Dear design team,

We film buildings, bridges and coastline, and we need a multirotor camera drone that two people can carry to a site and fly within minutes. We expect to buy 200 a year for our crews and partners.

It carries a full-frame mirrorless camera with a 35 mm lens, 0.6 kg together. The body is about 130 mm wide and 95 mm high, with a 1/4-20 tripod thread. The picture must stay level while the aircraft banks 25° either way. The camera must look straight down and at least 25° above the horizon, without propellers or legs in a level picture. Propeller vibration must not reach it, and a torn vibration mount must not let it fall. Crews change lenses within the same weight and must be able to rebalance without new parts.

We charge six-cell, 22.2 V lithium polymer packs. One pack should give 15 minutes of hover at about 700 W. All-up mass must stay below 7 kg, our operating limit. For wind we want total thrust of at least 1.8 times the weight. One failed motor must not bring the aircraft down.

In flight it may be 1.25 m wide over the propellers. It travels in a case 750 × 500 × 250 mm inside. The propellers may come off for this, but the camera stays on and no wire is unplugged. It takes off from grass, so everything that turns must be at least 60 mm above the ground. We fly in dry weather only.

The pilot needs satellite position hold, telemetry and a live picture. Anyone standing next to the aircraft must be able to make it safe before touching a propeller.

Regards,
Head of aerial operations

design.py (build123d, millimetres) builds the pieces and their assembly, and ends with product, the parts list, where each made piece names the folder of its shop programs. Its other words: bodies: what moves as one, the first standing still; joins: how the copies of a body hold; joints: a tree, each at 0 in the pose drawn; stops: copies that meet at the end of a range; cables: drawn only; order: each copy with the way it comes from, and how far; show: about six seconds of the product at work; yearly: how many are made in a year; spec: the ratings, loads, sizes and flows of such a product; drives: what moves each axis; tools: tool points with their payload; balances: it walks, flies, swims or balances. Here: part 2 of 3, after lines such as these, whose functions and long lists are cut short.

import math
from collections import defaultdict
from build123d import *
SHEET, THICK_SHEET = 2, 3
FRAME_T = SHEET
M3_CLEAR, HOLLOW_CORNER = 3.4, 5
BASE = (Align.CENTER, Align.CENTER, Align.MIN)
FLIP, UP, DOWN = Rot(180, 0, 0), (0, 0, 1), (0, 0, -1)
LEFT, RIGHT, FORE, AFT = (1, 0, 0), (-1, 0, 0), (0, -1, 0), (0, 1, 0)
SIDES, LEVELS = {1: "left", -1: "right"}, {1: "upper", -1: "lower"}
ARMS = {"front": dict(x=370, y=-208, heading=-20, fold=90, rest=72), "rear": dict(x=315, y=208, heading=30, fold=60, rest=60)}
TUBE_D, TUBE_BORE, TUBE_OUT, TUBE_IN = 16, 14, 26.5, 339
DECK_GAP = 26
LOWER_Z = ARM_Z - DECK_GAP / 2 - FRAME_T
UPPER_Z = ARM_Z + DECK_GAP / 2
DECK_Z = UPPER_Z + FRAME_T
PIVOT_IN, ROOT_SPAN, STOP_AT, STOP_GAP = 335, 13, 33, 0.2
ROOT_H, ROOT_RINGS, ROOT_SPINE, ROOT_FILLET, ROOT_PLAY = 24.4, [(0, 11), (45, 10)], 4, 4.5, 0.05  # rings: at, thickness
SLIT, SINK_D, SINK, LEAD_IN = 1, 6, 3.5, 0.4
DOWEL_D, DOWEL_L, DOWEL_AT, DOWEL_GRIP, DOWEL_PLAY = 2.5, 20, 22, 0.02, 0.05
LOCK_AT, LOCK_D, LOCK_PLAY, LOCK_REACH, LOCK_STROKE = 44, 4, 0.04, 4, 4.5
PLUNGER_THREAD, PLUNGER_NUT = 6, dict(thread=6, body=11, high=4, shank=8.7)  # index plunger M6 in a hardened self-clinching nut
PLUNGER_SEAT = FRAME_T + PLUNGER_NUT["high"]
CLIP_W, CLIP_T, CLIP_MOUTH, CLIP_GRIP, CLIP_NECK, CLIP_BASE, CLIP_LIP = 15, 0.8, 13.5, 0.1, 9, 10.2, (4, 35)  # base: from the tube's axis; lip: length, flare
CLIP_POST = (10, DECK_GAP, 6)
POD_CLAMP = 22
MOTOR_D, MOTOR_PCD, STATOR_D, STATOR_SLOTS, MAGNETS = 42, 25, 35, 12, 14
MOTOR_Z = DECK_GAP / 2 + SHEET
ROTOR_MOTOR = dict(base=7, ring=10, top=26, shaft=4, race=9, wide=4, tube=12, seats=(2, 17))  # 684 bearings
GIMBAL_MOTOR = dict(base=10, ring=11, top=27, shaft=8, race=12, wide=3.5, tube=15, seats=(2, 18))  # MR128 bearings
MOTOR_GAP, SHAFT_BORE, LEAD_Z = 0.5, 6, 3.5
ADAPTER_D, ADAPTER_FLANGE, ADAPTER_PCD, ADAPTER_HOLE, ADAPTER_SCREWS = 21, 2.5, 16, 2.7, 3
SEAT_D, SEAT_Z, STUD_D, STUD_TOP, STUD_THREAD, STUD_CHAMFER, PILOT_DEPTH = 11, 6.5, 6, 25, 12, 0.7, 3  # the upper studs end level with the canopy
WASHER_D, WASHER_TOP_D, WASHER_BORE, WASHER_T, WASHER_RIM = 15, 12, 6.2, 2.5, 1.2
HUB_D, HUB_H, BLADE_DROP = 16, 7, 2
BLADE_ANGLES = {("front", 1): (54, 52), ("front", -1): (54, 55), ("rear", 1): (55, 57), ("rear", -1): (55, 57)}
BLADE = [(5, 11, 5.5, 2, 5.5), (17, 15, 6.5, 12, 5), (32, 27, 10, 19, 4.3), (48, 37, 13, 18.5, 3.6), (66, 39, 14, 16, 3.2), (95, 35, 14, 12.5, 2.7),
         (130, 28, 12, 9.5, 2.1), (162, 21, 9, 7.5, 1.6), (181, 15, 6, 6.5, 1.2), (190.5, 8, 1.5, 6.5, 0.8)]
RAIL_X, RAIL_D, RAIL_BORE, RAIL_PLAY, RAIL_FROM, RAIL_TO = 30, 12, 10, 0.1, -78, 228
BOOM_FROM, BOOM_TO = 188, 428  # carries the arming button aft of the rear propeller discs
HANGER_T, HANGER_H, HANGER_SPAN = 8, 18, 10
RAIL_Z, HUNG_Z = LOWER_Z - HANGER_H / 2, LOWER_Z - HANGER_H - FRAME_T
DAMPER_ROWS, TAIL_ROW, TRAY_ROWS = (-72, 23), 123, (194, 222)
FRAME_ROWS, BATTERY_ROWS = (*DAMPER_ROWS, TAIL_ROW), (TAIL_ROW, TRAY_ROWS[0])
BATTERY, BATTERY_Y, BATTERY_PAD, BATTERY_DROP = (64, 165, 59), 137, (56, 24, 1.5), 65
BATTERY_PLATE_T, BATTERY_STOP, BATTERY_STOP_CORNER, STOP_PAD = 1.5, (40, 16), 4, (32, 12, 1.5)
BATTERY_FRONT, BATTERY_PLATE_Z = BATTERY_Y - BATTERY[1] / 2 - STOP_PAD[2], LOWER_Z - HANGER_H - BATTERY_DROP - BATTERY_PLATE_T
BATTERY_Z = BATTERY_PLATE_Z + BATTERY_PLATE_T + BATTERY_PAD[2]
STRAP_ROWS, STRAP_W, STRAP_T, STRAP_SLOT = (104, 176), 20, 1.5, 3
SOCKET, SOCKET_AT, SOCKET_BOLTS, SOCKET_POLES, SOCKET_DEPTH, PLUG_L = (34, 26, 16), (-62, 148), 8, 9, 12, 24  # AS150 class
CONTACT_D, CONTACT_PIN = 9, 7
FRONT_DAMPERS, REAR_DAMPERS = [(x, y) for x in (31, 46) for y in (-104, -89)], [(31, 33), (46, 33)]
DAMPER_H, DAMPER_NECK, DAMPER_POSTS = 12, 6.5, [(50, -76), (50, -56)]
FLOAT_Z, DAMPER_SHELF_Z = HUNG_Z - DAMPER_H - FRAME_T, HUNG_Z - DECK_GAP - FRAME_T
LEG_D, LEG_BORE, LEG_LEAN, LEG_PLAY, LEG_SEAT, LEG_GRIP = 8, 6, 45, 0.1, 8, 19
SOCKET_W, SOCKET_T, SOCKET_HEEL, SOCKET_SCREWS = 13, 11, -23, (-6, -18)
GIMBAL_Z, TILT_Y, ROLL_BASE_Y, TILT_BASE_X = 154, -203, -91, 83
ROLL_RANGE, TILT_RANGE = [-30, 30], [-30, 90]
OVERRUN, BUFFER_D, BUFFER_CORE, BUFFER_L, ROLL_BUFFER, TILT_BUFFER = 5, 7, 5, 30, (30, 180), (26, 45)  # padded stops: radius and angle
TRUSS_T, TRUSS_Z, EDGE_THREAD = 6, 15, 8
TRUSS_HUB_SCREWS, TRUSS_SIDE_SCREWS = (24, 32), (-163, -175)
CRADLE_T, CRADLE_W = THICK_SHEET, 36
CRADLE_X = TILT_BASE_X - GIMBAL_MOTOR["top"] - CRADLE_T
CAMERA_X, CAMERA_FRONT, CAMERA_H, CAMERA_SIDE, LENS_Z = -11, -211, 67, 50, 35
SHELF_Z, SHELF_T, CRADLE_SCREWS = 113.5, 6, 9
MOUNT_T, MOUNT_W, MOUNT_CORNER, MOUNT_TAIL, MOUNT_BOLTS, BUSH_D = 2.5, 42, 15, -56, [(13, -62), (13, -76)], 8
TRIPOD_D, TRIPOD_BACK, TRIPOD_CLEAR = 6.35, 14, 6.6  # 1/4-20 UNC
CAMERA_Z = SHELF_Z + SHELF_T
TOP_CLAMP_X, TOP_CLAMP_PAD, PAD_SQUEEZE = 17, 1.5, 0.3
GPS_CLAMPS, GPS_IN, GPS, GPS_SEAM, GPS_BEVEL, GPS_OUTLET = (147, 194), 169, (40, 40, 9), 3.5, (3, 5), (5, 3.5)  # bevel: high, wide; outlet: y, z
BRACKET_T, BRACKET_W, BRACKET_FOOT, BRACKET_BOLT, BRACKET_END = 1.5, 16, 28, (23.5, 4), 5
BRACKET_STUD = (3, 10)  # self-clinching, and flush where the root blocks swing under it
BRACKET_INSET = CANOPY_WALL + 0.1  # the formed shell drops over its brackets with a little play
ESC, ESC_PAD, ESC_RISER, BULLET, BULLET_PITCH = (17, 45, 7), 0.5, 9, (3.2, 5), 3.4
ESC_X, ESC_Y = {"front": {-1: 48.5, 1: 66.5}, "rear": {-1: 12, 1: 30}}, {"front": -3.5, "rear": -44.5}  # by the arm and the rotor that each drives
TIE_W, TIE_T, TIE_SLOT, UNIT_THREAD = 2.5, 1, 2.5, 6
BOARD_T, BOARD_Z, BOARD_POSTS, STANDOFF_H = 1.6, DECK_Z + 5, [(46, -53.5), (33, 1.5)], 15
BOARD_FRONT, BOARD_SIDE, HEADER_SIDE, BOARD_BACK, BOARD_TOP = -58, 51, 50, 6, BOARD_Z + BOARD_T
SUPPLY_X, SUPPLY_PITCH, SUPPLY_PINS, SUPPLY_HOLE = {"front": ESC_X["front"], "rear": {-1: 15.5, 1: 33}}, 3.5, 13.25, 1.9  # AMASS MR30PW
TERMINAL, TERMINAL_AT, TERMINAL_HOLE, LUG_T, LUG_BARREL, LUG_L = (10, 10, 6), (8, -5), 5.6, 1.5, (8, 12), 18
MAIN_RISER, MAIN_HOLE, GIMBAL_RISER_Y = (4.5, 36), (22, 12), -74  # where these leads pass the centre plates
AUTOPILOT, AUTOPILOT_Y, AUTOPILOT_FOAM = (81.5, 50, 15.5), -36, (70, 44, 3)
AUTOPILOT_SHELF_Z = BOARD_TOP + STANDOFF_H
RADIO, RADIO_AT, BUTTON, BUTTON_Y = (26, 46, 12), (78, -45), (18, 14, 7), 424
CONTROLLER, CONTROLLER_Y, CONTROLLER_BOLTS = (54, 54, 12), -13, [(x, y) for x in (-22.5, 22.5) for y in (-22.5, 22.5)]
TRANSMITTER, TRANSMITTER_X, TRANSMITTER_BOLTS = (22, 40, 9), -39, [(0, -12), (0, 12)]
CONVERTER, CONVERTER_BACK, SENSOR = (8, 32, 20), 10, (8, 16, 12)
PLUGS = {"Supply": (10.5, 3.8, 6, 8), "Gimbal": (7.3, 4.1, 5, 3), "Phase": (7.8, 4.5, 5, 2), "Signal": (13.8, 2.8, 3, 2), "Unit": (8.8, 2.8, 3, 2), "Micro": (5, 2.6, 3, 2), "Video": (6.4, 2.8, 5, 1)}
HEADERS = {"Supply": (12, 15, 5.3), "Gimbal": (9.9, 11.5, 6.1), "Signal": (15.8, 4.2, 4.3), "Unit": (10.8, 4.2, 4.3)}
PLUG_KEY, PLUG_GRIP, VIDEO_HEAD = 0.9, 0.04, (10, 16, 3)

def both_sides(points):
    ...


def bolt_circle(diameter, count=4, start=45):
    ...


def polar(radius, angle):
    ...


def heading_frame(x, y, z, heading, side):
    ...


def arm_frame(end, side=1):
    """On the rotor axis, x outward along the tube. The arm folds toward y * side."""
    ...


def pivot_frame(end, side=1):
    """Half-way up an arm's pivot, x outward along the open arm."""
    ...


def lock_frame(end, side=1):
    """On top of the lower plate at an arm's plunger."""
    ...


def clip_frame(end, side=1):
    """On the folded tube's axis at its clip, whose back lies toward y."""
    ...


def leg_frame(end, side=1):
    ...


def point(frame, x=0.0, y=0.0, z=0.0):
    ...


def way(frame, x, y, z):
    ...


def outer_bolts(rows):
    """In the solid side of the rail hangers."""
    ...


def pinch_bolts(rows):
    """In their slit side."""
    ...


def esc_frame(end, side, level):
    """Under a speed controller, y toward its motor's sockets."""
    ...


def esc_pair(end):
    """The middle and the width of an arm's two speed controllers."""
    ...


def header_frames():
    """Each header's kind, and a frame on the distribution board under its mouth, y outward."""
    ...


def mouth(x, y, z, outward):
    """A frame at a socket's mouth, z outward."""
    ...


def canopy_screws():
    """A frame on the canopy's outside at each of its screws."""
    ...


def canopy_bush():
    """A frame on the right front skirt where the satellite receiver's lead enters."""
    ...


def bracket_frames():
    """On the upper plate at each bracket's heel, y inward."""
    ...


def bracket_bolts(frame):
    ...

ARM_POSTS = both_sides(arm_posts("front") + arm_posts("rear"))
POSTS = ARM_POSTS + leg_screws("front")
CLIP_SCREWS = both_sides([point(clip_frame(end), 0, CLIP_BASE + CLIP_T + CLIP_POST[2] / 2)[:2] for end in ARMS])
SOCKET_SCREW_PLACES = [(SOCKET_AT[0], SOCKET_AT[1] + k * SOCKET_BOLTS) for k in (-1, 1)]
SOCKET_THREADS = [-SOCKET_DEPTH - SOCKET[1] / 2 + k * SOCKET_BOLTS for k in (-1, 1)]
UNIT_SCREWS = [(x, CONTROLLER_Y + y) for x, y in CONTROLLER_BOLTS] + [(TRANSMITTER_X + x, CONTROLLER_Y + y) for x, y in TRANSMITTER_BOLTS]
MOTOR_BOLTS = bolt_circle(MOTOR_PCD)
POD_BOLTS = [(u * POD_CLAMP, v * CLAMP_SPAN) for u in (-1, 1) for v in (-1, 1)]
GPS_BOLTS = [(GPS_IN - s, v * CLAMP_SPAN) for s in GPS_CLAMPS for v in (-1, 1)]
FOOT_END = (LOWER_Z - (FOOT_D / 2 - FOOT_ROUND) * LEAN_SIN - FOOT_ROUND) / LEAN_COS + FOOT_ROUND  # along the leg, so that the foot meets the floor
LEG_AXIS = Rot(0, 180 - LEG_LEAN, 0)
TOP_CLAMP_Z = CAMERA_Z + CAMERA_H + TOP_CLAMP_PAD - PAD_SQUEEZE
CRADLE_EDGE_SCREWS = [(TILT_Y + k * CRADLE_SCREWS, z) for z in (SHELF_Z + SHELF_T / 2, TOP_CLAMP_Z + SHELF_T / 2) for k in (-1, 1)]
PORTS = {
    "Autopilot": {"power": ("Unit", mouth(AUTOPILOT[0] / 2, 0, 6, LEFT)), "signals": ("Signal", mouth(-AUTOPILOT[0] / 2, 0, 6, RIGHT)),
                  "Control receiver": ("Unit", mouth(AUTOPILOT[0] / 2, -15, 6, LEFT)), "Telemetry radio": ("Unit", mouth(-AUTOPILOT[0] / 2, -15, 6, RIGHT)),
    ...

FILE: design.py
# ---------------------------------------------------------------- bought: motors

def motor_base(base, race, wide, tube, seats, shaft, **_):
    """Vented foot and bearing tube."""
    with BuildPart() as part:
        with BuildSketch(Plane.XZ):
            Polygon((0, 0), (16.5, 0), (MOTOR_D / 2, 4.5), (MOTOR_D / 2, base), (MOTOR_D / 2 - 1.2, base), (16, 4.5), (tube / 2, 4.5),
                    (tube / 2, seats[1] + wide), (0, seats[1] + wide), align=None)
        revolve(axis=Axis.Z)
        Cylinder(race / 2 - 0.8, 60, mode=Mode.SUBTRACT)
        Cylinder(race / 2, seats[0] + wide, align=BASE, mode=Mode.SUBTRACT)
        with Locations((0, 0, seats[1])):
            Cylinder(race / 2, wide, align=BASE, mode=Mode.SUBTRACT)
        with Locations(*MOTOR_BOLTS):
            Cylinder(1.5, 4.5, align=BASE, mode=Mode.SUBTRACT)
        with BuildSketch():
            with PolarLocations(17.2, 8, 22.5):
                SlotOverall(9, 3.2, rotation=90)
        extrude(amount=base, mode=Mode.SUBTRACT)
    return part.part


def motor_stator(base, ring, tube, **_):
    """Twelve wound teeth on a yoke."""
    with BuildPart() as part:
        with Locations((0, 0, base + MOTOR_GAP + ring / 2)):
            Cylinder(tube / 2 + 2.5, ring - 1)
            with PolarLocations(12.5, STATOR_SLOTS):
                Box(9, 2, ring - 1)
                Box(5.5, 4.6, ring + 2)
            with PolarLocations(STATOR_D / 2 - 0.8, STATOR_SLOTS):
                Box(1.2, 6.5, ring - 1)
            Cylinder(tube / 2, ring, mode=Mode.SUBTRACT)
    return part.part


def motor_ring(base, ring, **_):
    """Steel flux ring with its magnets."""
    with BuildPart() as part:
        with BuildSketch(Plane.XY.offset(base + MOTOR_GAP)):
            Circle(MOTOR_D / 2)
            Circle(MOTOR_D / 2 - 1.3, mode=Mode.SUBTRACT)
            with PolarLocations(STATOR_D / 2 + MOTOR_GAP + 1, MAGNETS):
                Rectangle(2, 6.5)
        extrude(amount=ring)
    return part.part


def motor_bearing(shaft, race, wide, **_):
    with BuildPart() as part:
        Cylinder(race / 2, wide, align=BASE)
        Cylinder(shaft / 2 + 0.02, wide, align=BASE, mode=Mode.SUBTRACT)
    return part.part


def make_motor_bell():
    start, top = ROTOR_MOTOR["base"] + MOTOR_GAP + ROTOR_MOTOR["ring"], ROTOR_MOTOR["top"]
    with BuildPart() as bell:
        with BuildSketch(Plane.XZ):
            Polygon((0, top - 4.5), (11, top - 4.5), (12, top - 2.2), (17, top - 3), (19.7, top - 5.5), (19.7, start), (MOTOR_D / 2, start),
                    (MOTOR_D / 2, top - 4.5), (17.5, top - 1), (11, top), (0, top), align=None)
        revolve(axis=Axis.Z)
        Cylinder(ROTOR_MOTOR["shaft"] / 2, top, align=BASE, mode=Mode.SUBTRACT)
        with Locations(*bolt_circle(ADAPTER_PCD, ADAPTER_SCREWS, 0)):
            Cylinder(1.25, top, align=BASE, mode=Mode.SUBTRACT)
        with BuildSketch():
            with PolarLocations(15.5, 6, 30):
                SlotOverall(11.5, 6, rotation=90)
        extrude(amount=top, mode=Mode.SUBTRACT)
    return bell.part


def make_motor_shaft():
    """With the clip that holds the bell against thrust."""
    with BuildPart() as shaft:
        Cylinder(ROTOR_MOTOR["shaft"] / 2, ROTOR_MOTOR["top"] + PILOT_DEPTH - 1, align=BASE)
        with Locations((0, 0, ROTOR_MOTOR["seats"][0] - 0.65)):
            Cylinder(3.3, 0.6, align=BASE)
        with Locations((0, 0, ROTOR_MOTOR["seats"][1] + ROTOR_MOTOR["wide"] + 0.05)):
            Cylinder(2.7, 0.45, align=BASE)
    return shaft.part


def make_gimbal_motor_bell():
    """Cap and hollow shaft."""
    start, top, seats = GIMBAL_MOTOR["base"] + MOTOR_GAP + GIMBAL_MOTOR["ring"], GIMBAL_MOTOR["top"], GIMBAL_MOTOR["seats"]
    bore, shaft, shoulder = SHAFT_BORE / 2, GIMBAL_MOTOR["shaft"] / 2, seats[1] + GIMBAL_MOTOR["wide"] + 0.05
    with BuildPart() as bell:
        with BuildSketch(Plane.XZ):
            Polygon((bore, 1), (shaft + 1, 1), (shaft + 1, seats[0] - 0.05), (shaft, seats[0] - 0.05), (shaft, shoulder), (shaft + 1, shoulder), (shaft + 1, start + 1.2),
                    (19.7, start + 1.2), (19.7, start), (MOTOR_D / 2, start), (MOTOR_D / 2, top - 1.5), (MOTOR_D / 2 - 1.5, top), (bore, top), align=None)
        revolve(axis=Axis.Z)
        with Locations(*MOTOR_BOLTS):
            Cylinder(1.5, top, align=BASE, mode=Mode.SUBTRACT)
    return bell.part


# ---------------------------------------------------------------- bought: propellers, camera, units

def blade_section(radius, chord, lead, pitch, thick, hand):
    """A cambered aerofoil across a blade that runs along +x."""
    frame = Pos(radius, 0, -BLADE_DROP * min(radius / BLADE[4][0], 1)) * Rot(hand * pitch, 0, 0)
    camber = 0.04 * chord * min(pitch / 6, 1)
    stations = [(1, 0.1), (0.75, 0.5), (0.5, 0.88), (0.25, 1), (0.07, 0.66)]
    spot = lambda s, t: point(frame, 0, hand * (lead - s * chord), 4 * camber * s * (1 - s) - camber / 2 + t * thick / 2)
    skin = [spot(s, t) for s, t in stations] + [spot(0, 0)] + [spot(s, -t) for s, t in reversed(stations)]
    return Face(Wire([Edge.make_spline(skin, parameters=list(range(len(skin)))), Edge.make_line(skin[-1], skin[0])]))


def propeller(hand):
    """hand 1 turns anticlockwise seen from above."""
    with BuildPart() as blade:
        loft([blade_section(*row, hand) for row in BLADE])
    with BuildPart() as part:
        Cylinder(HUB_D / 2, HUB_H)
        with PolarLocations(0, 2):
            add(blade.part)
        Cylinder(STUD_D / 2 + 0.025, HUB_H, mode=Mode.SUBTRACT)
    return part.part


def make_camera():
    """Mirrorless body: origin on its base under the lens mount, which faces -y."""
    plan = [(CAMERA_SIDE, 0), (CAMERA_SIDE, 33), (-77, 33), (-79, -15), (-48, -17), (-44, 0)]
    with BuildPart() as camera:
        with BuildSketch() as top:
            Polygon(*plan, align=None)
            fillet(top.vertices().filter_by(lambda v: v.Y < -1), 11)
            fillet(top.vertices().filter_by(lambda v: abs(v.Y) < 0.01 or v.Y > 32), 4)
        extrude(amount=CAMERA_H, dir=(0, 0, 1))
        fillet(camera.edges().group_by(Axis.Z)[0] + camera.edges().group_by(Axis.Z)[-1], 2)
        with Locations(Pos(-62, -4, CAMERA_H) * Rot(22, 0, 0)):  # the grip's sloping top
            with Locations((0, -15, 0)):
                Box(40, 30, 10, align=BASE, mode=Mode.SUBTRACT)
        with BuildSketch(Plane.XY.offset(CAMERA_H - 8)):  # viewfinder
            with Locations((0, 14)):
                Rectangle(52, 37)
        with BuildSketch(Plane.XY.offset(CAMERA_H + 8)):
            with Locations((0, 14)):
                Rectangle(42, 38)
        with BuildSketch(Plane.XY.offset(CAMERA_H + 24)):
            with Locations((0, 18)):
                Rectangle(29, 30)
        loft(ruled=True)
        with Locations((0, 38, CAMERA_H + 12)):
            Box(34, 13, 21)
        with Locations((0, 20, CAMERA_H + 24)):  # accessory shoe
            Box(21, 20, 2.5, align=BASE)
        with Locations((0, 23, CAMERA_H + 24.5)):
            Box(13, 20, 2.5, align=BASE, mode=Mode.SUBTRACT)
        for x, y, diameter, high in ((-39, 17, 20, 7), (-67, 23, 17, 5), (-59, 6, 11, 4), (-63, -8, 13, -1), (-51, 7, 5, 2)):  # dials and buttons
            with Locations((x, y, CAMERA_H - 8)):
                Cylinder(diameter / 2, high + 8, align=BASE)
        with Locations((8, 33.5, 31)):  # screen
            Box(74, 2, 50)
        with Locations((CAMERA_SIDE, 6, 60), (-78, 12, 58)):  # strap lugs
            Cylinder(2.5, 6, rotation=(0, 90, 0))
        with Locations((0, 0, LENS_Z)):
            Cylinder(31, 6, rotation=(90, 0, 0), align=BASE)
            Cylinder(22, 12, rotation=(90, 0, 0), mode=Mode.SUBTRACT)  # bayonet
        with Locations((0, -3, LENS_Z)):
            Cylinder(24, 2, rotation=(90, 0, 0), mode=Mode.SUBTRACT)
        with Locations((0, TRIPOD_BACK)):
            Cylinder(TRIPOD_D / 2, 5.5, align=BASE, mode=Mode.SUBTRACT)
        for x, z, diameter, high in ((-31, 13, 7, 3), (-35, 58, 4, 0.6)):  # lens release and focus lamp
            with Locations((x, 0, z)):
                Cylinder(diameter / 2, high, rotation=(90, 0, 0), align=BASE)
        with BuildSketch(Plane.XY.offset(CAMERA_H - 7)):  # seam of the top cover
            offset(top.sketch, 0.2)
            offset(top.sketch, -0.4, mode=Mode.SUBTRACT)
        extrude(amount=0.4, mode=Mode.SUBTRACT)
    return with_sockets("Camera", camera.part)


def make_lens():
    with BuildPart() as lens:
        with BuildSketch(Plane.XZ):
            Polygon((0, -4), (24, -4), (24, -2), (22, -2), (22, 0), (29.5, 0), (29.5, 2), (30.7, 3), (30.7, 11), (30, 11.5), (30.7, 12), (30.7, 23), (29.5, 24), (29.5, 27), (26.5, 27), (26.5, 30),
                    (22.5, 30), (21.5, 27.5), (17, 27.5), (16, 26), (11, 26), (9, 23.5), (5, 24.5), (0, 25), align=None)
        revolve(axis=Axis.Z)
    return lens.part


def case(size, corner=2.0, edge=0.8):
    """A cased or sleeved unit that stands on z = 0."""
    with BuildPart() as part:
        with BuildSketch():
            RectangleRounded(size[0], size[1], corner)
        extrude(amount=size[2])
        if edge:
            fillet(part.edges().group_by(Axis.Z)[-1], edge)
    return part.part


def plug(kind, grip=PLUG_GRIP):
    """Its two lower edges are cut away as a key; z = 0 is its socket's mouth."""
    width, high, inside, outside = PLUGS[kind]
    with BuildPart() as part:
        with BuildSketch(Plane.XY.offset(-inside)) as section:
            Rectangle(width + grip, high + grip)
            chamfer(section.vertices().group_by(Axis.Y)[0], PLUG_KEY)
        extrude(amount=inside + outside)
        if grip:
            chamfer(part.edges().group_by(Axis.Z)[0], LEAD_IN)
    return part.part


def make_video_plug():
    """Angled micro HDMI plug, whose flat lead leaves downward."""
    with BuildPart() as part:
        add(plug("Video"))
        with Locations((0, -VIDEO_HEAD[1] / 4, PLUGS["Video"][3])):
            Box(*VIDEO_HEAD, align=BASE)
    return part.part


def with_sockets(piece, body, screws=()):
    """A unit with its sockets, and tapped holes in its top."""
    with BuildPart() as unit:
        add(body)
        for kind, frame in PORTS[piece].values():
            add(frame * plug(kind, 0), mode=Mode.SUBTRACT)
        for x, y in screws:
            with Locations((x, y, body.bounding_box().max.Z - UNIT_THREAD)):
                Cylinder(1.5, UNIT_THREAD, align=BASE, mode=Mode.SUBTRACT)
    return unit.part


def header(kind):
    """Lies on the board with its mouth at the origin, toward +y."""
    with BuildPart() as part:
        Box(*HEADERS[kind], align=(Align.CENTER, Align.MAX, Align.MIN))
        if kind == "Supply":
            with Locations(*[(k * SUPPLY_PITCH, -SUPPLY_PINS, -BOARD_T - 1) for k in (-1, 0, 1)]):
                Cylinder(SUPPLY_HOLE / 2 - 0.15, BOARD_T + 1, align=BASE)
    return with_sockets(f"{kind} header", part.part)


def make_terminal():
    """Brass block with an M4 thread and a spigot that is soldered into the board."""
    with BuildPart() as terminal:
        Box(*TERMINAL, align=BASE)
        Cylinder(TERMINAL_HOLE / 2 - 0.1, 2 * BOARD_T)
        Cylinder(2, 4 * TERMINAL[2], mode=Mode.SUBTRACT)
    return terminal.part


def make_lug():
    """Crimped ring lug; its lead leaves toward +x."""
    diameter, length = LUG_BARREL
    with BuildPart() as lug:
        with BuildSketch():
            Circle(diameter / 2 + 0.5)
            Rectangle(LUG_L - length, diameter, align=(Align.MIN, Align.CENTER))
            Circle(2.15, mode=Mode.SUBTRACT)
        extrude(amount=LUG_T)
        with Locations(Pos(LUG_L - length, 0, diameter / 2) * Rot(0, 90, 0)):
            Cylinder(diameter / 2, length, align=BASE)
    return lug.part


def make_speed_controller():
    """Its metal back lies on z = 0; the motor's three bullet sockets stand out toward +y."""
    with BuildPart() as controller:
        add(case(ESC, 3, 2))
        with Locations(*[mouth(k * BULLET_PITCH, ESC[1] / 2, ESC[2] / 2, AFT) for k in (-1, 0, 1)]):
            Cylinder(BULLET[0] / 2, BULLET[1], align=BASE)
    return controller.part


def make_satellite_receiver():
    """A base and a bevelled lid, with the lead's outlet on the +x side."""
    width, length, high = GPS
    with BuildPart() as receiver:
        with BuildSketch():
            RectangleRounded(width, length, 5)
        extrude(amount=high - GPS_BEVEL[0])
        with BuildSketch(Plane.XY.offset(high - GPS_BEVEL[0])):
            RectangleRounded(width, length, 5)
        with BuildSketch(Plane.XY.offset(high)):
            RectangleRounded(width - 2 * GPS_BEVEL[1], length - 2 * GPS_BEVEL[1], 3)
        loft()
        with BuildSketch(Plane.XY.offset(GPS_SEAM)):
            RectangleRounded(width, length, 5)
            RectangleRounded(width - 1, length - 1, 4.5, mode=Mode.SUBTRACT)
        extrude(amount=0.5, mode=Mode.SUBTRACT)
        with Locations(mouth(width / 2, *GPS_OUTLET, LEFT)):
            Cylinder(2.3, 4)
    return receiver.part


def make_arming_button():
    with BuildPart() as button:
        add(case(BUTTON))
        Cylinder(4, BUTTON[2] + 2.5, align=BASE)
    return button.part


def connector_nose(grip):
    """The keyed section that the battery's plug and socket share; z = 0 is the socket's mouth."""
    with BuildPart() as nose:
        with BuildSketch() as section:
            Rectangle(SOCKET[0] - 3 + grip, SOCKET[2] - 3 + grip)
            chamfer(section.vertices().group_by(Axis.Y)[0], 2.5)
        extrude(amount=-SOCKET_DEPTH)
    return nose.part


def make_battery_socket():
    """Screwed down by its -y side."""
    width, length, high = SOCKET
    with BuildPart() as socket:
        with BuildSketch():
            RectangleRounded(width, high, 2)
        extrude(amount=-length - SOCKET_DEPTH)
        add(connector_nose(0), mode=Mode.SUBTRACT)
        with Locations(*both_sides([(SOCKET_POLES, 0)])):
            Cylinder(CONTACT_D / 2, 4 * length, mode=Mode.SUBTRACT)
        with Locations(*[(0, -high / 2, z) for z in SOCKET_THREADS]):
            Cylinder(1.5, 2 * UNIT_THREAD, rotation=(90, 0, 0), mode=Mode.SUBTRACT)
    return socket.part


def make_battery_plug():
    with BuildPart() as part:
        with BuildSketch():
            RectangleRounded(SOCKET[0], SOCKET[2] - 1, 2)
        extrude(amount=PLUG_L)
        add(connector_nose(PLUG_GRIP))
        chamfer(part.edges().group_by(Axis.Z)[0], 2 * LEAD_IN)
        with Locations(*both_sides([(SOCKET_POLES, 0)])):
            Cylinder(CONTACT_D / 2, 2 * PLUG_L, mode=Mode.SUBTRACT)
    return part.part


def make_socket_contact():
    """Solder cup and pin."""
    with BuildPart() as contact:
        with Locations((0, 0, -SOCKET[1] - SOCKET_DEPTH)):
            Cylinder(CONTACT_D / 2, SOCKET[1], align=BASE)
            Cylinder(CONTACT_PIN / 2, SOCKET[1] + SOCKET_DEPTH - 2, align=BASE)
    return contact.part


def make_plug_contact():
    with BuildPart() as contact:
        with Locations((0, 0, 1 - SOCKET_DEPTH)):
            Cylinder(CONTACT_D / 2, PLUG_L + SOCKET_DEPTH - 1, align=BASE)
            Cylinder(CONTACT_PIN / 2, SOCKET_DEPTH - 2, align=BASE, mode=Mode.SUBTRACT)
    return contact.part


def band(width, high, wide, thick):
    """A strap or tie round a rectangle that stands on z = 0."""
    with BuildPart() as part:
        with BuildSketch(Plane.XZ):
            with Locations((0, high / 2)):
                RectangleRounded(width + 2 * thick, high + 2 * thick, thick)
                Rectangle(width, high, mode=Mode.SUBTRACT)
        extrude(amount=wide / 2, both=True)
    return part.part


def make_battery_standoff():
    """Hangs by its stud, which stands on z = 0."""
    with BuildPart() as standoff:
        with BuildSketch():
            RegularPolygon(2.75, 6, major_radius=False, rotation=90)
        extrude(amount=-BATTERY_DROP)
        Cylinder(1.5, UNIT_THREAD, align=BASE)
        with Locations((0, 0, -BATTERY_DROP)):
            Cylinder(1.5, EDGE_THREAD, align=BASE, mode=Mode.SUBTRACT)
    return standoff.part


def make_arm_clip():
    """Spring steel tool clip; the folded tube runs along x and snaps in from -y."""
    radius, half = (TUBE_D - CLIP_GRIP) / 2, CLIP_MOUTH / 2
    throat, (reach, rise) = -math.sqrt(radius**2 - half**2), polar(*CLIP_LIP)
    lips = [(0, 0), (throat, half), (throat - 2 * reach, half + 2 * rise)]
    with BuildSketch() as room:
        Circle(radius)
        Rectangle(CLIP_BASE, CLIP_NECK, align=(Align.MIN, Align.CENTER))
        Polygon(*lips, *[(x, -y) for x, y in lips[:0:-1]], align=None)
        fillet(room.vertices().filter_by(lambda v: abs(math.hypot(v.X, v.Y) - radius) < 0.01), 3 * CLIP_T)
        fillet(room.vertices().group_by(Axis.X)[-1], CLIP_T)
    with BuildPart() as clip:
        with BuildSketch(Plane.YZ):
            add(offset(room.sketch, CLIP_T, mode=Mode.PRIVATE))
            add(room.sketch, mode=Mode.SUBTRACT)
        extrude(amount=CLIP_W / 2, both=True)
        split(bisect_by=Plane.XZ.offset(reach - throat), keep=Keep.BOTTOM)
        with Locations((0, CLIP_BASE)):
            Cylinder(M3_CLEAR / 2, 3 * CLIP_T, rotation=(90, 0, 0), mode=Mode.SUBTRACT)
    return clip.part


def make_damper():
    """Hollow ball with a lip beyond each plate; z = 0 lies midway between the plates."""
    half, neck = DAMPER_H / 2, DAMPER_NECK / 2
    with BuildPart() as damper:
        with BuildSketch(Plane.XZ):
            with BuildLine():
                Polyline((4.5, half), (neck, half), (neck, half + FRAME_T), (4.5, half + FRAME_T), (3.5, half + FRAME_T + 2), (2, half + FRAME_T + 2), (2, half - 1.5))
                mirror(about=Plane.XZ)
                ThreePointArc((4.5, half), (6.5, 0), (4.5, -half))
                ThreePointArc((2, half - 1.5), (4.3, 0), (2, 1.5 - half))
            make_face()
        revolve(axis=Axis.Z)
    return damper.part


def make_plunger_body():
    """Index plunger M6; z = 0 is the top of the lower plate."""
    seat = PLUNGER_SEAT
    with BuildPart() as body:
        with BuildSketch(Plane.XY.offset(-0.2)):
            Circle(PLUNGER_THREAD / 2)
        extrude(amount=0.2 - seat)
        with BuildSketch(Plane.XY.offset(-seat)):
            RegularPolygon(5, 6, major_radius=False)
        extrude(amount=-12)
        Cylinder(LOCK_D / 2, 60, mode=Mode.SUBTRACT)
        with Locations((0, 0, -seat - 1 - (LOCK_STROKE + 1.5) / 2)):
            Cylinder(3.2, LOCK_STROKE + 1.5, mode=Mode.SUBTRACT)
    return body.part


def make_plunger_pin():
    seat, pin = PLUNGER_SEAT, (LOCK_D - LOCK_PLAY) / 2
    knob = -seat - 12
    with BuildPart() as plunger:
        with BuildSketch(Plane.XZ):
            Polygon((0, LOCK_REACH), (pin - 0.5, LOCK_REACH), (pin, LOCK_REACH - 0.5), (pin, -seat - 1), (3.1, -seat - 1), (3.1, -seat - 2.5), (pin, -seat - 2.5),
                    (pin, knob), (4, knob), (4, knob - 4), (7, knob - 6), (7, knob - 8), (5, knob - 9.5), (0, knob - 9.5), align=None)
        revolve(axis=Axis.Z)
    return plunger.part


def tube(diameter, bore, length):
    with BuildPart() as part:
        Cylinder(diameter / 2, length, align=BASE)
        Cylinder(bore / 2, length, align=BASE, mode=Mode.SUBTRACT)
    return part.part


def make_arm_tube():
    """Cross-drilled for the dowels at its root and in its inner pod clamp; z runs outward from the root."""
    with BuildPart() as part:
        add(tube(TUBE_D, TUBE_BORE, TUBE_IN + TUBE_OUT))
        with Locations((0, 0, TUBE_IN - PIVOT_IN + DOWEL_AT), (0, 0, TUBE_IN - POD_CLAMP)):
            Cylinder((DOWEL_D + DOWEL_PLAY) / 2, 2 * TUBE_D, rotation=(90, 0, 0), mode=Mode.SUBTRACT)
    return part.part


def make_dowel():
    with BuildPart() as dowel:
        Cylinder(DOWEL_D / 2, DOWEL_L, align=BASE)
        chamfer(dowel.edges().filter_by(GeomType.CIRCLE), 0.25)
    return dowel.part


def screw(diameter, length, head_d, head_h, key, button=True):
    with BuildPart() as part:
        with BuildSketch(Plane.XZ):
            with BuildLine():
                Polyline((0.3 * head_d, head_h), (0, head_h), (0, -length), (diameter / 2 - 0.35, -length), (diameter / 2, 0.35 - length), (diameter / 2, 0), (head_d / 2, 0), (head_d / 2, 0.25 if button else head_h))
                if button:
                    RadiusArc((head_d / 2, 0.25), (0.3 * head_d, head_h), -head_d / 2)
                else:
                    Line((head_d / 2, head_h), (0.3 * head_d, head_h))
            make_face()
        revolve(axis=Axis.Z)
        with BuildSketch(Plane.XY.offset(head_h)):
            RegularPolygon(key / 2, 6, major_radius=False)
        extrude(amount=-0.6 * head_h, mode=Mode.SUBTRACT)
    return part.part


def hexagon(diameter, flats, high, crown=0.0):
    """A nut or standoff; crown is the collar that holds a nylon insert."""
    with BuildPart() as part:
        with BuildSketch():
            RegularPolygon(flats / 2, 6, major_radius=False)
        extrude(amount=high)
        if crown:
            with Locations((0, 0, high)):
                Cone(0.47 * flats, 0.4 * flats, crown, align=BASE)
        Cylinder(diameter / 2, high + crown, align=BASE, mode=Mode.SUBTRACT)
    return part.part


def grommet(hole, flange, length, bore):
    """A rubber bush, 0.4 larger than its hole; z = 0 lies under its flange."""
    with BuildPart() as part:
        Cylinder(flange / 2, 1.2, align=BASE)
        Cylinder(hole / 2 + 0.2, length, align=(Align.CENTER, Align.CENTER, Align.MAX))
        Cylinder(bore / 2, 3 * length, mode=Mode.SUBTRACT)
    return part.part


def make_main_grommet():
    """Oval, for both main leads; z = 0 lies under its flange."""
    length, width = MAIN_HOLE
    with BuildPart() as part:
        for more, high, mode in ((3, 1.2, Mode.ADD), (0.4, -FRAME_T - 0.5, Mode.ADD), (-3, 1.2, Mode.SUBTRACT), (-3, -FRAME_T - 0.5, Mode.SUBTRACT)):
            with BuildSketch():
                SlotOverall(length + more, width + more)
            extrude(amount=high, mode=mode)
    return part.part


def make_clinch_stud():
    diameter, length = BRACKET_STUD
    with BuildPart() as stud:
        Cylinder(diameter / 2, length, align=BASE)
        chamfer(stud.edges().sort_by(Axis.Z)[-1], 0.35)
    return stud.part


def clinch_nut(thread, body, high, shank):
    with BuildPart() as nut:
        Cylinder(body / 2, high, align=BASE)
        Cylinder(shank / 2, 1.8)
        Cylinder(thread / 2, 3 * high, mode=Mode.SUBTRACT)
    return nut.part


# ---------------------------------------------------------------- where each copy lies, what holds it, and the order of assembly
# Screws in tapped holes, and the plungers, are set with thread locker. The legs, and the dowels of the motor pods, are bonded with epoxy.

places, bodies = defaultdict(list), defaultdict(list, frame=[])
joins, joints, stops, drives, cables = [], [], [], [], []
headers, plug_ends = {}, {}


def put(piece, at, body="frame"):
    places[piece].append(at)
    bodies[body].append(name := f"{piece}-{len(places[piece])}")
    return name


def step(copies, direction, travel=40):
    return {"put": [copies] if isinstance(copies, str) else copies, "from": list(direction), "travel": travel}


def fasten(piece, frames, body="frame", travel=40):
    """Screws, nuts or the like that come down the z axes of their frames."""
    return step([put(piece, frame, body) for frame in frames], way(frames[0], *UP), travel)


def from_above(points, z):
    return [Pos(x, y, z) for x, y in points]


def from_below(points, z):
    return [Pos(x, y, z) * FLIP for x, y in points]


def plug_in(host, port, body="frame"):
    """The step that pushes a plug into a copy's socket; its lead starts at plug_ends[host, port]."""
    piece, number = host.rsplit("-", 1)
    kind, frame = PORTS[piece][port]
    at = places[piece][int(number) - 1] * frame
    joins.append([copy := put(f"{kind} plug", at, body), host, "press"])
    plug_ends[host, port] = at * Pos(0, 0, PLUGS[kind][3])
    return step(copy, way(at, *UP), 8)


def bush(piece, at, host, body="frame", travel=10):
    """The step that pushes a grommet into a hole in its host, down the frame's z."""
    joins.append([copy := put(piece, at, body), host, "press"])
    return step(copy, way(at, *UP), travel)


def clamp_pairs(frames, body):
    """The upper and the lower halves round a tube that runs along each frame's x."""
    return [[put("Tube clamp", at * facing * Pos(0, 0, -DECK_GAP / 2), body) for at in frames] for facing in (FLIP, Pos())]


def rotor(end, side, level):
    """Motor, plate and adapter as a group; then the steps that fit its propeller."""
    arm, name = f"{end} {SIDES[side]} arm", f"{end} {SIDES[side]} {LEVELS[level]} rotor"
    diagonal = side * (1 if end == "front" else -1)
    facing = Pos() if level > 0 else FLIP
    seat = arm_frame(end, side) * facing * Pos(0, 0, MOTOR_Z)
    bell = Pos(seat.position) * Rot(0, 0, diagonal * BLADE_ANGLES[end, side][level < 0]) * facing * Pos(0, 0, ROTOR_MOTOR["top"])
    out = way(seat, *UP)
    plate = put("Motor plate", seat * Pos(0, 0, -SHEET), arm)
    still = [put("Motor base", seat, arm), put("Motor stator", seat, arm), *(put("Motor bearing", seat * Pos(0, 0, z), arm) for z in ROTOR_MOTOR["seats"])]
    turning = [put(piece, bell * Pos(0, 0, -ROTOR_MOTOR["top"]), name) for piece in ("Motor ring", "Motor bell", "Motor shaft")]
    steps = [{"put": [plate]}, step(still + turning, out),
             fasten("Screw M3x6", [seat * Pos(x, y, -SHEET) * FLIP for x, y in MOTOR_BOLTS], arm),
             fasten("Propeller adapter", [bell], name),
             fasten("Screw M2.5x6", [bell * Pos(x, y, ADAPTER_FLANGE) for x, y in bolt_circle(ADAPTER_PCD, ADAPTER_SCREWS, 0)], name)]
    hand = -diagonal * level
    blades = put("Propeller CCW" if hand > 0 else "Propeller CW", bell * Pos(0, 0, SEAT_Z + HUB_H / 2) * facing, name)
    last = [step(blades, out), fasten("Propeller washer", [bell * Pos(0, 0, SEAT_Z + HUB_H)], name), fasten("Propeller nut", [bell * Pos(0, 0, SEAT_Z + HUB_H + WASHER_T)], name)]
    joints.append({"name": name, "type": "hinge", "on": arm, "moves": name, "at": point(seat), "axis": [0, 0, hand]})
    drives.append({"joint": name, "by": [still[1], turning[0]], "rated": 0.25, "peak": 0.4, "speed": 39000})
    return {"group": name, "steps": steps}, last


def build_arm(end, side, open_stop):
    """One arm as a group, its lock and clip, and the steps that fit its propellers."""
    frame, title = arm_frame(end, side), f"{end} {SIDES[side]}"
    arm, lock = f"{title} arm", f"{title} lock"
    boom = put("Arm tube", frame * Pos(-TUBE_IN, 0) * Rot(0, 90, 0), arm)
    groups, propellers = zip(*(rotor(end, side, level) for level in LEVELS))
    upper, lower = clamp_pairs([frame * Pos(k * POD_CLAMP, 0) for k in (-1, 1)], arm)
    across = lambda at, middle: at * Rot(-90 * side, 0, 0) * Pos(0, 0, middle - DOWEL_L / 2)
    key = fasten("Dowel", [across(frame * Pos(-POD_CLAMP, 0), 0)], arm)
    steps = [{"put": [boom]}, key, step(upper, UP), step(lower, DOWN), groups[0], step("@" + groups[0]["group"], UP), groups[1], step("@" + groups[1]["group"], DOWN),
             fasten("Screw M3x35", [frame * Pos(u, v, MOTOR_Z) for u, v in POD_BOLTS], arm, 70),
             fasten("Nut M3", [frame * Pos(u, v, -MOTOR_Z) * FLIP for u, v in POD_BOLTS], arm, 70)]
    joins.extend([[key["put"][0], boom, "glue"], *([half, boom, "clamp"] for half in upper + lower)])
    if title == "front right":
        upper, lower = clamp_pairs([frame * Pos(-s, 0) for s in GPS_CLAMPS], arm)
        seat = frame * Pos(-GPS_IN, 0, DECK_GAP / 2)
        level = Pos(point(seat, z=THICK_SHEET))
        plate, pad, receiver = put("Receiver plate", seat, arm), put("Receiver pad", level, arm), put("Satellite receiver", level * Pos(0, 0, 2), arm)
        steps += [step(upper, UP), step(lower, DOWN), step(plate, UP), fasten("Screw M3x35", [seat * Pos(u, v, THICK_SHEET) for u, v in GPS_BOLTS], arm),
                  fasten("Nut M3", [seat * Pos(u, v, -DECK_GAP) * FLIP for u, v in GPS_BOLTS], arm), step(pad, UP), step(receiver, UP)]
        joins.extend([*([half, boom, "clamp"] for half in upper + lower), [pad, plate, "glue"], [receiver, pad, "glue"]])
    # Two dowels clock the tube to its root block and the motors to the tube; the block is pinched tight before the arm goes in.
    root, pivot = frame * Pos(-PIVOT_IN, 0), pivot_frame(end, side)
    block = put(f"{SIDES[side].title()} root block", root * Rot(0, 0, 90 - 90 * side), arm)
    dowel = fasten("Dowel", [across(root * Pos(DOWEL_AT, 0), (DOWEL_L - TUBE_D) / 2)], arm)
    steps += [step(block, way(frame, *RIGHT), 70), dowel, fasten("Pinch screw", [root * Pos(at, -side * ROOT_SPAN, ROOT_H / 2 - SINK) for at, _ in ROOT_RINGS], arm)]
    joins.extend([[block, boom, "clamp"], [dowel["put"][0], block, "press"]])
    steps += [bush("Tube grommet", at, boom, arm) for at in (frame * Pos(TUBE_OUT, 0) * Rot(0, 90, 0), root * Pos(-ROOT_RINGS[0][1] / 2, 0) * Rot(0, -90, 0))]
    for facing in (Pos(), FLIP):
        steps.append(washer := fasten("Pivot washer", [pivot * facing * Pos(0, 0, ROOT_H / 2)], arm))
        joins.append([washer["put"][0], block, "glue"])
    at = lock_frame(end, side)
    nut, barrel, pin = put("Plunger nut", at * Pos(0, 0, -FRAME_T) * FLIP), put("Plunger body", at), put("Plunger pin", at, lock)
    clip, back = put("Arm clip", clip_frame(end, side)), clip_frame(end, side) * Pos(0, CLIP_BASE) * Rot(90, 0, 0)
    holder = [{"put": [put("Clip post", back * Pos(0, 0, -CLIP_T - CLIP_POST[2]))]}, step(clip, way(back, *UP)), fasten("Screw M3x6", [back])]
    joins.append([nut, "Lower plate-1", "press"])
    first = {lock: LOCK_STROKE} | ({f"rear {SIDES[side]} lock": LOCK_STROKE, f"rear {SIDES[side]} fold": ARMS["rear"]["fold"]} if end == "front" else {})
    joints.append({"name": lock, "type": "slide", "on": "frame", "moves": lock, "at": point(at), "axis": DOWN, "range": [0, LOCK_STROKE], "holds_by": [pin, barrel]})
    # Opened, the block's ramp rides over the plunger, which clicks home; folded, the tube spreads the jaws of its clip and snaps in, which holds some 10 N at the motors.
    joints.append({"name": f"{title} fold", "type": "hinge", "on": "frame", "moves": arm, "at": point(pivot), "axis": [0, 0, side],
                   "range": [0, ARMS[end]["fold"]], "after": first, "holds_by": [pin, block]})
    stops.extend({"joint": f"{title} fold", "at": angle, "between": [boom, stop]} for angle, stop in ((0, open_stop), (ARMS[end]["fold"], clip)))
    fittings = [step(nut, DOWN), step([barrel, pin], DOWN), {"group": f"{title} clip", "steps": holder}, step(f"@{title} clip", UP)]
    return [{"group": arm, "steps": steps}, step("@" + arm, UP)], fittings, propellers[0] + propellers[1]

def build_legs(end):
    """The front sockets are screwed to two posts each, and so to both centre plates; the rear ones are bolted to the tray beside its last hangers."""
    steps = []
    for side in SIDES:
        frame = leg_frame(end, side)
        socket, leg = put("Leg socket", frame * Rot(90, 0, 0)), put("Leg", frame * LEG_AXIS * Pos(0, 0, LEG_SEAT))
        foot = put("Foot", frame * LEG_AXIS * Pos(0, 0, FOOT_END) * FLIP)
        outward, under = way(frame * LEG_AXIS, *UP), [frame * Pos(u, 0, -SOCKET_T) * FLIP for u in SOCKET_SCREWS]
        screws = [fasten("Screw M3x20", under)] if end == "front" else [fasten("Screw M3x20", [frame * Pos(u, 0, FRAME_T) for u in SOCKET_SCREWS]), fasten("Nut M3", under)]
        steps += [step(socket, DOWN), *screws, step(leg, outward), step(foot, outward)]
        joins.extend([[leg, socket, "glue"], [foot, leg, "press"]])
    return steps


def buffer(at, plate, body):
    """A spacer in a rubber sleeve, screwed to a plate of that thickness."""
    core, sleeve = put("Buffer post", at, body), put("Buffer sleeve", at, body)
    joins.append([sleeve, core, "press"])
    return [step(core, way(at, *UP)), fasten("Screw M3x8", [at * Pos(0, 0, -plate) * FLIP], body), step(sleeve, way(at, *UP))]


def build_gimbal():
    """From the roll hub by way of the camera cradle to the floating plate; then the steps that mount the camera."""
    tilt = Plane((TILT_BASE_X, TILT_Y, GIMBAL_Z), x_dir=AFT, z_dir=RIGHT).location
    roll = Plane((0, ROLL_BASE_Y, GIMBAL_Z), x_dir=LEFT, z_dir=FORE).location
    facing_out = lambda x: Plane((x, TILT_Y, GIMBAL_Z), x_dir=AFT, z_dir=LEFT).location
    top, motors = GIMBAL_MOTOR["top"], {}
    for name, at, fixed, limits in (("roll", roll, "frame", ROLL_RANGE), ("tilt", tilt, "roll", TILT_RANGE)):
        still = [put("Gimbal motor base", at, fixed), put("Gimbal motor stator", at, fixed), *(put("Gimbal motor bearing", at * Pos(0, 0, z), fixed) for z in GIMBAL_MOTOR["seats"])]
        turning = [put("Gimbal motor ring", at, name), put("Gimbal motor bell", at, name)]
        motors[name] = still + turning
        joints.append({"name": name, "type": "hinge", "on": fixed, "moves": name, "at": point(at), "axis": way(at, *DOWN), "range": limits})
        drives.append({"joint": name, "by": [still[1], turning[0]], "rated": 0.15, "peak": 0.25, "speed": 100})
    cradle = put("Cradle plate", facing_out(CRADLE_X), "tilt")
    shelf, clamp = put("Camera shelf", Pos(0, 0, SHELF_Z), "tilt"), put("Top clamp", Pos(0, 0, TOP_CLAMP_Z), "tilt")
    pad = put("Clamp pad", Pos(TOP_CLAMP_X + 10, CAMERA_FRONT + 16, TOP_CLAMP_Z - TOP_CLAMP_PAD), "tilt")
    sensor = put("Gimbal sensor", Pos(CRADLE_X - SENSOR[0] / 2, TILT_Y - SENSOR[1] / 2, GIMBAL_Z + TRUSS_Z), "tilt")
    converter = put("Video converter", Pos(CRADLE_X - 2 - CONVERTER[0] / 2, TILT_Y + CONVERTER_BACK, CAMERA_Z), "tilt")
    edge_screws = [Pos(CRADLE_X + CRADLE_T, y, z) * Rot(0, 90, 0) for y, z in CRADLE_EDGE_SCREWS]
    trusses = [put("Gimbal truss", Pos(0, 0, GIMBAL_Z + k * TRUSS_Z - TRUSS_T / 2), "roll") for k in (-1, 1)]
    hub, side_plate = put("Roll hub", roll * Pos(0, 0, top), "roll"), put("Tilt plate", facing_out(TILT_BASE_X), "roll")
    floating, mount = put("Floating plate", Pos(0, 0, FLOAT_Z)), put("Roll mount", Pos())
    units = [put("Gimbal controller", Pos(0, CONTROLLER_Y, FLOAT_Z - CONTROLLER[2])), put("Video transmitter", Pos(TRANSMITTER_X, CONTROLLER_Y, FLOAT_Z - TRANSMITTER[2]))]
    side_steps = [{"put": [side_plate]}, *buffer(facing_out(TILT_BASE_X) * Pos(*polar(*TILT_BUFFER)) * FLIP, THICK_SHEET, "roll"),
                  bush("Cable bush", facing_out(TILT_BASE_X + THICK_SHEET), side_plate, "roll")]
    cradle_steps = [{"put": [cradle]}, bush("Cable bush", facing_out(CRADLE_X) * FLIP, cradle, "tilt"), step(motors["tilt"], LEFT),
                    fasten("Screw M3x6", [tilt * Pos(x, y, top + CRADLE_T) for x, y in MOTOR_BOLTS], "tilt"),
                    step(shelf, RIGHT), fasten("Screw M3x10", edge_screws[:2], "tilt"), step(converter, UP), plug_in(converter, "picture", "tilt"), step(sensor, RIGHT),
                    {"group": "tilt plate", "steps": side_steps}, step("@tilt plate", LEFT), fasten("Screw M3x6", [tilt * Pos(x, y, -THICK_SHEET) * FLIP for x, y in MOTOR_BOLTS], "roll")]
    mount_steps = [{"put": [mount]}, *buffer(roll * Pos(*polar(*ROLL_BUFFER)), MOUNT_T, "frame"), bush("Cable bush", roll * Pos(0, 0, -MOUNT_T) * FLIP, mount)]
    steps = [{"put": [hub]}, step(trusses, FORE),
             fasten("Screw M3x10", [roll * Pos(x, k * TRUSS_Z, top) * FLIP for x in TRUSS_HUB_SCREWS for k in (-1, 1)], "roll"),
             step(motors["roll"], AFT), fasten("Screw M3x6", [roll * Pos(x, y, top + THICK_SHEET) for x, y in MOTOR_BOLTS], "roll", 10),
             {"group": "roll mount", "steps": mount_steps}, step("@roll mount", AFT), fasten("Screw M3x6", [roll * Pos(x, y, -MOUNT_T) * FLIP for x, y in MOTOR_BOLTS]),
             {"group": "cradle", "steps": cradle_steps}, step("@cradle", FORE, 80),
             fasten("Screw M3x10", [Pos(TILT_BASE_X + THICK_SHEET, y, GIMBAL_Z + k * TRUSS_Z) * Rot(0, 90, 0) for y in TRUSS_SIDE_SCREWS for k in (-1, 1)], "roll"),
             step(floating, AFT), fasten("Screw M3x10", from_above(both_sides(MOUNT_BOLTS), FLOAT_Z + FRAME_T)), fasten("Nut M3", from_below(both_sides(MOUNT_BOLTS), FLOAT_Z - MOUNT_T)),
             step(units, DOWN), fasten("Screw M3x6", from_above(UNIT_SCREWS, FLOAT_Z + FRAME_T)), *(plug_in(unit, port) for unit in units for port in PORTS[unit[:-2]])]
    at = Pos(CAMERA_X, CAMERA_FRONT, CAMERA_Z)
    camera = [put("Camera", at, "tilt"), put("Lens", at * Pos(0, -6, LENS_Z) * Rot(90, 0, 0), "tilt")]
    last = [{"group": "camera", "steps": [{"put": camera}, plug_in(camera[0], "picture", "tilt")]}, step("@camera", FORE, 90),
            fasten("Tripod screw", [at * Pos(0, TRIPOD_BACK, -SHELF_T) * FLIP], "tilt"), step(pad, UP), step(clamp, UP), fasten("Screw M3x10", edge_screws[2:], "tilt")]
    joins.extend([[sensor, cradle, "glue"], [converter, shelf, "glue"], [pad, clamp, "glue"]])
    return {"group": "gimbal", "steps": steps}, last


def hang_gimbal(gimbal):
    """The damper plate goes under the hangers with its posts; then the gimbal, and under it the two shelves."""
    plate, at_posts = put("Damper plate", Pos(0, 0, HUNG_Z)), both_sides(DAMPER_POSTS)
    carrier = [{"put": [plate]}, step([put("Post", at) for at in from_above(at_posts, HUNG_Z - DECK_GAP)], DOWN), fasten("Screw M3x8", from_above(at_posts, HUNG_Z + FRAME_T))]
    rear = [put("Damper", at) for at in from_above(both_sides(REAR_DAMPERS), HUNG_Z - DAMPER_H / 2)]
    joins.extend([damper, held, "snap"] for damper in rear for held in (plate, "Floating plate-1"))  # soft lips pulled through the holes
    steps = [{"group": "carrier", "steps": carrier}, step("@carrier", DOWN), fasten("Screw M3x8", from_below(outer_bolts(DAMPER_ROWS), HUNG_Z)), step(rear, DOWN), gimbal, step("@gimbal", DOWN, 80)]
    for side in SIDES:
        shelf = put("Damper shelf", Pos(0, 0, DAMPER_SHELF_Z + FRAME_T / 2) * Rot(0, 90 - 90 * side, 0) * Pos(0, 0, -FRAME_T / 2))
        front = [put("Damper", Pos(side * x, y, FLOAT_Z - DAMPER_H / 2)) for x, y in FRONT_DAMPERS]
        joins.extend([damper, held, "snap"] for damper in front for held in (shelf, "Floating plate-1"))
        steps += [step(front, DOWN), step(shelf, DOWN)]
    return steps + [fasten("Screw M3x8", from_below(at_posts, DAMPER_SHELF_Z))]


def speed_controllers(plate):
    """Each arm's two lie on a thermal pad on the lower plate, and a tie holds them down."""
    pads, units, ties = [], [], []
    for end in ARMS:
        for side in SIDES:
            at = Pos(side * esc_pair(end)[0], ESC_Y[end], LOWER_Z)
            pads.append(put("Thermal pad", at * Pos(0, 0, FRAME_T)))
            ties.append(put("Cable tie", at))
            pair = [put("Speed controller", esc_frame(end, side, level)) for level in LEVELS]
            joins.extend([[pads[-1], plate, "glue"], *([unit, pads[-1], "glue"] for unit in pair), *([ties[-1], held, "tie"] for held in (*pair, plate))])
            units += pair
    return [step(pads, UP), step(units, UP), {"put": ties, "in_place": "threaded"}]


def lug_frame(side):
    """On a terminal of the board, x toward its lead's riser."""
    (x, y), (to_x, to_y) = TERMINAL_AT, MAIN_RISER
    return heading_frame(x, y, BOARD_TOP + TERMINAL[2], math.degrees(math.atan2(to_y - y, to_x - x)), side)


def build_deck():
    """The upper plate as a group; then the plugs and lugs, whose leads rise through its windows, and the autopilot."""
    plate, posts = put("Upper plate", Pos(0, 0, UPPER_Z)), both_sides(BOARD_POSTS)
    steps = [{"put": [plate]}, bush("Main grommet", Pos(0, MAIN_RISER[1], DECK_Z), plate)]
    for k, (frame, tab) in enumerate(zip(bracket_frames(), canopy_screws()), 1):
        bracket, nut = put("Canopy bracket", frame), put("Clinch nut", tab * Pos(0, 0, -BRACKET_INSET - BRACKET_T) * FLIP)
        studs = [put("Clinch stud", bolt * Pos(0, 0, -FRAME_T)) for bolt in bracket_bolts(frame)]
        joins.extend([[nut, bracket, "press"], *([stud, plate, "press"] for stud in studs)])
        steps += [step(studs, DOWN), {"group": f"bracket {k}", "steps": [{"put": [bracket]}, {"put": [nut], "path": [way(tab, 0, 0, -3), way(tab, 20, 0, 0)]}]},
                  step(f"@bracket {k}", UP), fasten("Nut M3", [bolt * Pos(0, 0, BRACKET_T) for bolt in bracket_bolts(frame)])]
    board = put("Distribution board", Pos(0, 0, BOARD_Z))
    headers.update({name: put(f"{kind} header", frame) for name, (kind, frame) in header_frames().items()})
    soldered = [*headers.values(), *(put("Terminal", at) for at in from_above(both_sides([TERMINAL_AT]), BOARD_TOP))]
    joins.extend([copy, board, "solder"] for copy in soldered)
    steps += [fasten("Board spacer", from_above(posts, DECK_Z)), fasten("Screw M3x16", from_below(posts, UPPER_Z)),
              {"group": "board", "steps": [{"put": [board]}, step(soldered, UP)]}, step("@board", UP), fasten("Standoff", from_above(posts, BOARD_TOP))]
    foam = put("Autopilot foam", Pos(0, AUTOPILOT_Y, AUTOPILOT_SHELF_Z + SHEET))
    autopilot = put("Autopilot", Pos(0, AUTOPILOT_Y, AUTOPILOT_SHELF_Z + SHEET + AUTOPILOT_FOAM[2]))
    radios = [put("Control receiver", Pos(*RADIO_AT, DECK_Z)), put("Telemetry radio", Pos(-RADIO_AT[0], RADIO_AT[1], DECK_Z))]
    joins.extend([[foam, "Autopilot shelf-1", "glue"], [autopilot, foam, "glue"], *([radio, plate, "glue"] for radio in radios)])
    lugs = [lug_frame(side) for side in SIDES]
    last = [*(plug_in(copy, "lead") for copy in headers.values()), fasten("Ring lug", lugs), fasten("Screw M4x6", [at * Pos(0, 0, LUG_T) for at in lugs]),
            fasten("Autopilot shelf", [Pos(0, 0, AUTOPILOT_SHELF_Z)]), fasten("Screw M3x8", from_above(posts, AUTOPILOT_SHELF_Z + SHEET)), step(foam, UP), step(autopilot, UP), step(radios, UP),
            *(plug_in(autopilot, port) for port in PORTS["Autopilot"]), *(plug_in(radio, "lead") for radio in radios)]
    return {"group": "deck", "steps": steps}, last


def build_boom():
    """The boom hangs under the tray between the rails. A hanger turned over is pinched on its end and seats the arming button."""
    hanger_at = lambda y: Pos(0, y, RAIL_Z) * Rot(0, 0, -90)
    boom, hangers = put("Tail boom", Pos(0, BOOM_FROM, RAIL_Z) * Rot(-90, 0, 0)), [put("Rail hanger", hanger_at(y)) for y in TRAY_ROWS]
    seat, button = put("Rail hanger", hanger_at(BUTTON_Y) * FLIP), put("Arming button", Pos(0, BUTTON_Y, LOWER_Z))
    joins.extend([*([hanger, boom, "clamp"] for hanger in (*hangers, seat)), [button, seat, "glue"]])
    return [step(hangers, DOWN), fasten("Screw M3x8", from_above([(HANGER_SPAN, y) for y in TRAY_ROWS], LOWER_Z + FRAME_T)), step(boom, AFT, BOOM_TO - BOOM_FROM),
            fasten("Screw M3x16", from_above([(-HANGER_SPAN, y) for y in TRAY_ROWS], LOWER_Z + FRAME_T)), step(seat, AFT),
            fasten("Screw M3x16", from_below([(HANGER_SPAN, BUTTON_Y)], LOWER_Z - HANGER_H)), step(button, UP)]


def build_rails():
    """The hangers are screwed under the lower plate, the rails are pushed through them, the tray slides on from behind with its own, and all of them are pinched."""
    def hang(rows):
        hangers = [put("Rail hanger", Pos(side * RAIL_X, y, RAIL_Z) * Rot(0, 0, -90 * side)) for side in SIDES for y in rows]
        joins.extend([hanger, rails[k // len(rows)], "clamp"] for k, hanger in enumerate(hangers))
        return [step(hangers, DOWN), fasten("Screw M3x8", from_above(outer_bolts(rows), LOWER_Z + FRAME_T))]

    rails = [put("Rail", Pos(side * RAIL_X, RAIL_FROM, RAIL_Z) * Rot(-90, 0, 0)) for side in SIDES]
    tail = {"group": "tail", "steps": [{"put": [put("Tray", Pos(0, 0, LOWER_Z))]}, *hang(TRAY_ROWS), *build_boom(), *build_legs("rear")]}
    return [*hang(FRAME_ROWS), step(rails, AFT, RAIL_TO - RAIL_FROM), tail, step("@tail", AFT, 90), fasten("Screw M3x16", from_above(pinch_bolts(FRAME_ROWS + TRAY_ROWS), LOWER_Z + FRAME_T))]


CONNECTOR = mouth(SOCKET_AT[0], SOCKET_AT[1] + SOCKET[1] / 2 + SOCKET_DEPTH, BATTERY_PLATE_Z + BATTERY_PLATE_T + SOCKET[2] / 2, AFT)


def connector(housing, contact):
    return [put(housing, CONNECTOR), *(put(contact, CONNECTOR * Pos(side * SOCKET_POLES, 0)) for side in SIDES)]


def build_battery():
    """Every screw ends in a tapped hole outside the pack's width. The pack slides in between the rear legs up to its stop; its plug lies in the open beside it."""
    plate, bolts = put("Battery plate", Pos(0, 0, BATTERY_PLATE_Z)), outer_bolts(BATTERY_ROWS)
    pads = [put("Battery pad", Pos(0, y, BATTERY_Z - BATTERY_PAD[2])) for y in STRAP_ROWS]
    bumper = put("Stop pad", mouth(0, BATTERY_FRONT, BATTERY_PLATE_Z + BATTERY_STOP[1] - STOP_PAD[1] / 2 - 0.5, AFT))
    shelf = [{"put": [plate]}, step(bumper, AFT), step(pads, UP), step(connector("Battery socket", "Socket contact"), UP), fasten("Screw M3x6", from_below(SOCKET_SCREW_PLACES, BATTERY_PLATE_Z))]
    battery, straps = put("Battery", Pos(0, BATTERY_Y, BATTERY_Z)), [put("Strap", Pos(0, y, BATTERY_PLATE_Z)) for y in STRAP_ROWS]
    plugged = connector("Battery plug", "Plug contact")
    joins.extend([*([pad, plate, "glue"] for pad in (*pads, bumper)), *([strap, held, "tie"] for strap in straps for held in (battery, plate)), [plugged[0], "Battery socket-1", "press"]])
    return [step([put("Battery standoff", at) for at in from_above(bolts, LOWER_Z - HANGER_H)], DOWN), {"group": "battery shelf", "steps": shelf}, step("@battery shelf", DOWN),
            fasten("Screw M3x8", from_below(bolts, BATTERY_PLATE_Z)), step(battery, AFT, 280), {"put": straps, "in_place": "wound"}, step(plugged, AFT)]


def build():
    plate = put("Lower plate", Pos(0, 0, LOWER_Z))
    posts = [put("Post", at) for at in from_above(POSTS, LOWER_Z + FRAME_T)]
    arms, locks, propellers = zip(*(build_arm(end, side, posts[4 * i + 2 * j + 1]) for i, side in enumerate(SIDES) for j, end in enumerate(ARMS)))
    gimbal, camera = build_gimbal()
    deck, avionics = build_deck()
    canopy = put("Canopy", Pos())
    steps = [{"put": [plate]}, bush("Main grommet", Pos(0, MAIN_RISER[1], LOWER_Z) * FLIP, plate), *sum(locks, []), step(posts, UP), fasten("Screw M3x8", from_below(ARM_POSTS + CLIP_SCREWS, LOWER_Z)), *build_legs("front"), *build_rails(),
             *speed_controllers(plate), *hang_gimbal(gimbal), *sum(arms, []), deck, step("@deck", UP), fasten("Screw M3x8", from_above(POSTS + CLIP_SCREWS, DECK_Z)), *avionics,
             step(canopy, UP, 60), bush("Cable bush", canopy_bush(), canopy), *(fasten("Screw M3x6", [frame], travel=20) for frame in canopy_screws())]
    return steps + camera + build_battery() + sum(propellers, [])


order = build()


# Rails
#   22.2 V (25.2 charged), 38 A in hover, 114 A at full throttle and 122 A at most: battery, 150 A plug (the isolator), 8 AWG pair, M4 terminals, shunts and planes of the distribution board.
#     As in such aircraft there is no main fuse. Every branch has its own, so that a short takes out one rotor and leaves the other seven and the autopilot.
#   12 V, 2.8 A: a 3 A fuse and converter U3 on that board to the gimbal controller, which passes it on to the video transmitter and converter.
#   5 V, 1 A: a 1 A fuse and converter U1 on that board to the autopilot, which feeds both radios, the satellite receiver and the arming switch.
#   Both converters bear 60 V; the surge diode clamps at 42.
# Loads
#   Rotor motors, 14 A each at full throttle and 15 A while speeding up: a 25 A fuse, an MR30 plug with an 18 AWG pair and the signal, a 30 A speed controller, and three phase wires through the tube.
#   Roll and tilt motors, 1.2 A each: a three-core lead with a 2 A plug from the gimbal controller; that of the tilt motor passes the roll motor's hollow shaft.
#   Gimbal sensor and video converter: a thin lead each through both hollow shafts; the plugs' housings are clipped on after threading. HDMI runs only from the camera to the converter beside it, as a flat lead.
#   Battery voltage and current: divider and shunt amplifier on the board, through the power lead to the autopilot, which is set to land at 21 V; the flight pack has no cut-off of its own.
#   Each lead between two small plugs is a sleeved bundle that holds its own return.
#   Stop: the arming switch and the control receiver make the autopilot cut all eight signals. There are no brakes or encoders.

PHASE_D, PHASE_PITCH, PHASE_Z, SUPPLY_D, SIGNAL_D, MAIN_D, RIBBON_T, BEND = 2, 2.3, 3.2, 2.3, 1.6, 6.5, 0.5, 3.4  # bend: radius in diameters
# The slack that an arm takes up as it folds, from its root to the speed controller of the upper and the lower rotor: a coil in front, a meander behind
FOLD_SLACK = {("front", 1): [(22.5, -81.5, 182), (22.5, -104.5, 178.5), (41, -104.5, 174.5), (41, -78, 173), (66.5, -48, 173)],
              ("front", -1): [(22.5, -81.5, 176.5), (22.5, -104.5, 174.5), (41, -104.5, 171.5), (41, -78, 170), (48.5, -60, 170)],
              ("rear", 1): [(12.5, 33.5, 183), (12.5, 18, 183), (50, 18, 183), (50, -1, 180.5), (30, -1, 174.5)],
              ("rear", -1): [(12.5, 33.5, 177), (12.5, 18, 175), (32, 18, 171.5), (32, -1, 171), (12, -1, 171)]}
RED_WIRE, BLACK_WIRE, SIGNAL_WIRE = "red rubber", "black rubber", "white plastic"


def run(body, corners, radius, frame=Pos()):
    """Points and directions of a cable along a polyline whose corners are bent to the radius."""
    corners = [Vector(point(frame, *corner)) for corner in corners]
    ways = [(b - a).normalized() for a, b in zip(corners, corners[1:])]
    through = [(corners[0], ways[0])]
    for corner, before, after in zip(corners[1:], ways, ways[1:]):
        reach = radius * math.tan(math.radians(before.get_angle(after)) / 2)
        through += [(corner - before * reach, before), (corner + after * reach, after)]
    through.append((corners[-1], ways[-1]))
    return [[body, tuple(p), tuple(d)] for k, (p, d) in enumerate(through) if k == 0 or (p - through[k - 1][0]).length > 0.3]


def cable(diameter, finish, *runs):
    cables.append({"d": diameter, "finish": finish, "through": sum(runs, [])})


def lead(diameter, finish, corners):
    cable(diameter, finish, run("frame", corners, BEND * diameter))


def leaving(host, port, reach):
    """The first two corners of a lead, from the back of its plug."""
    return [point(plug_ends[host, port], z=z) for z in (0, reach)]
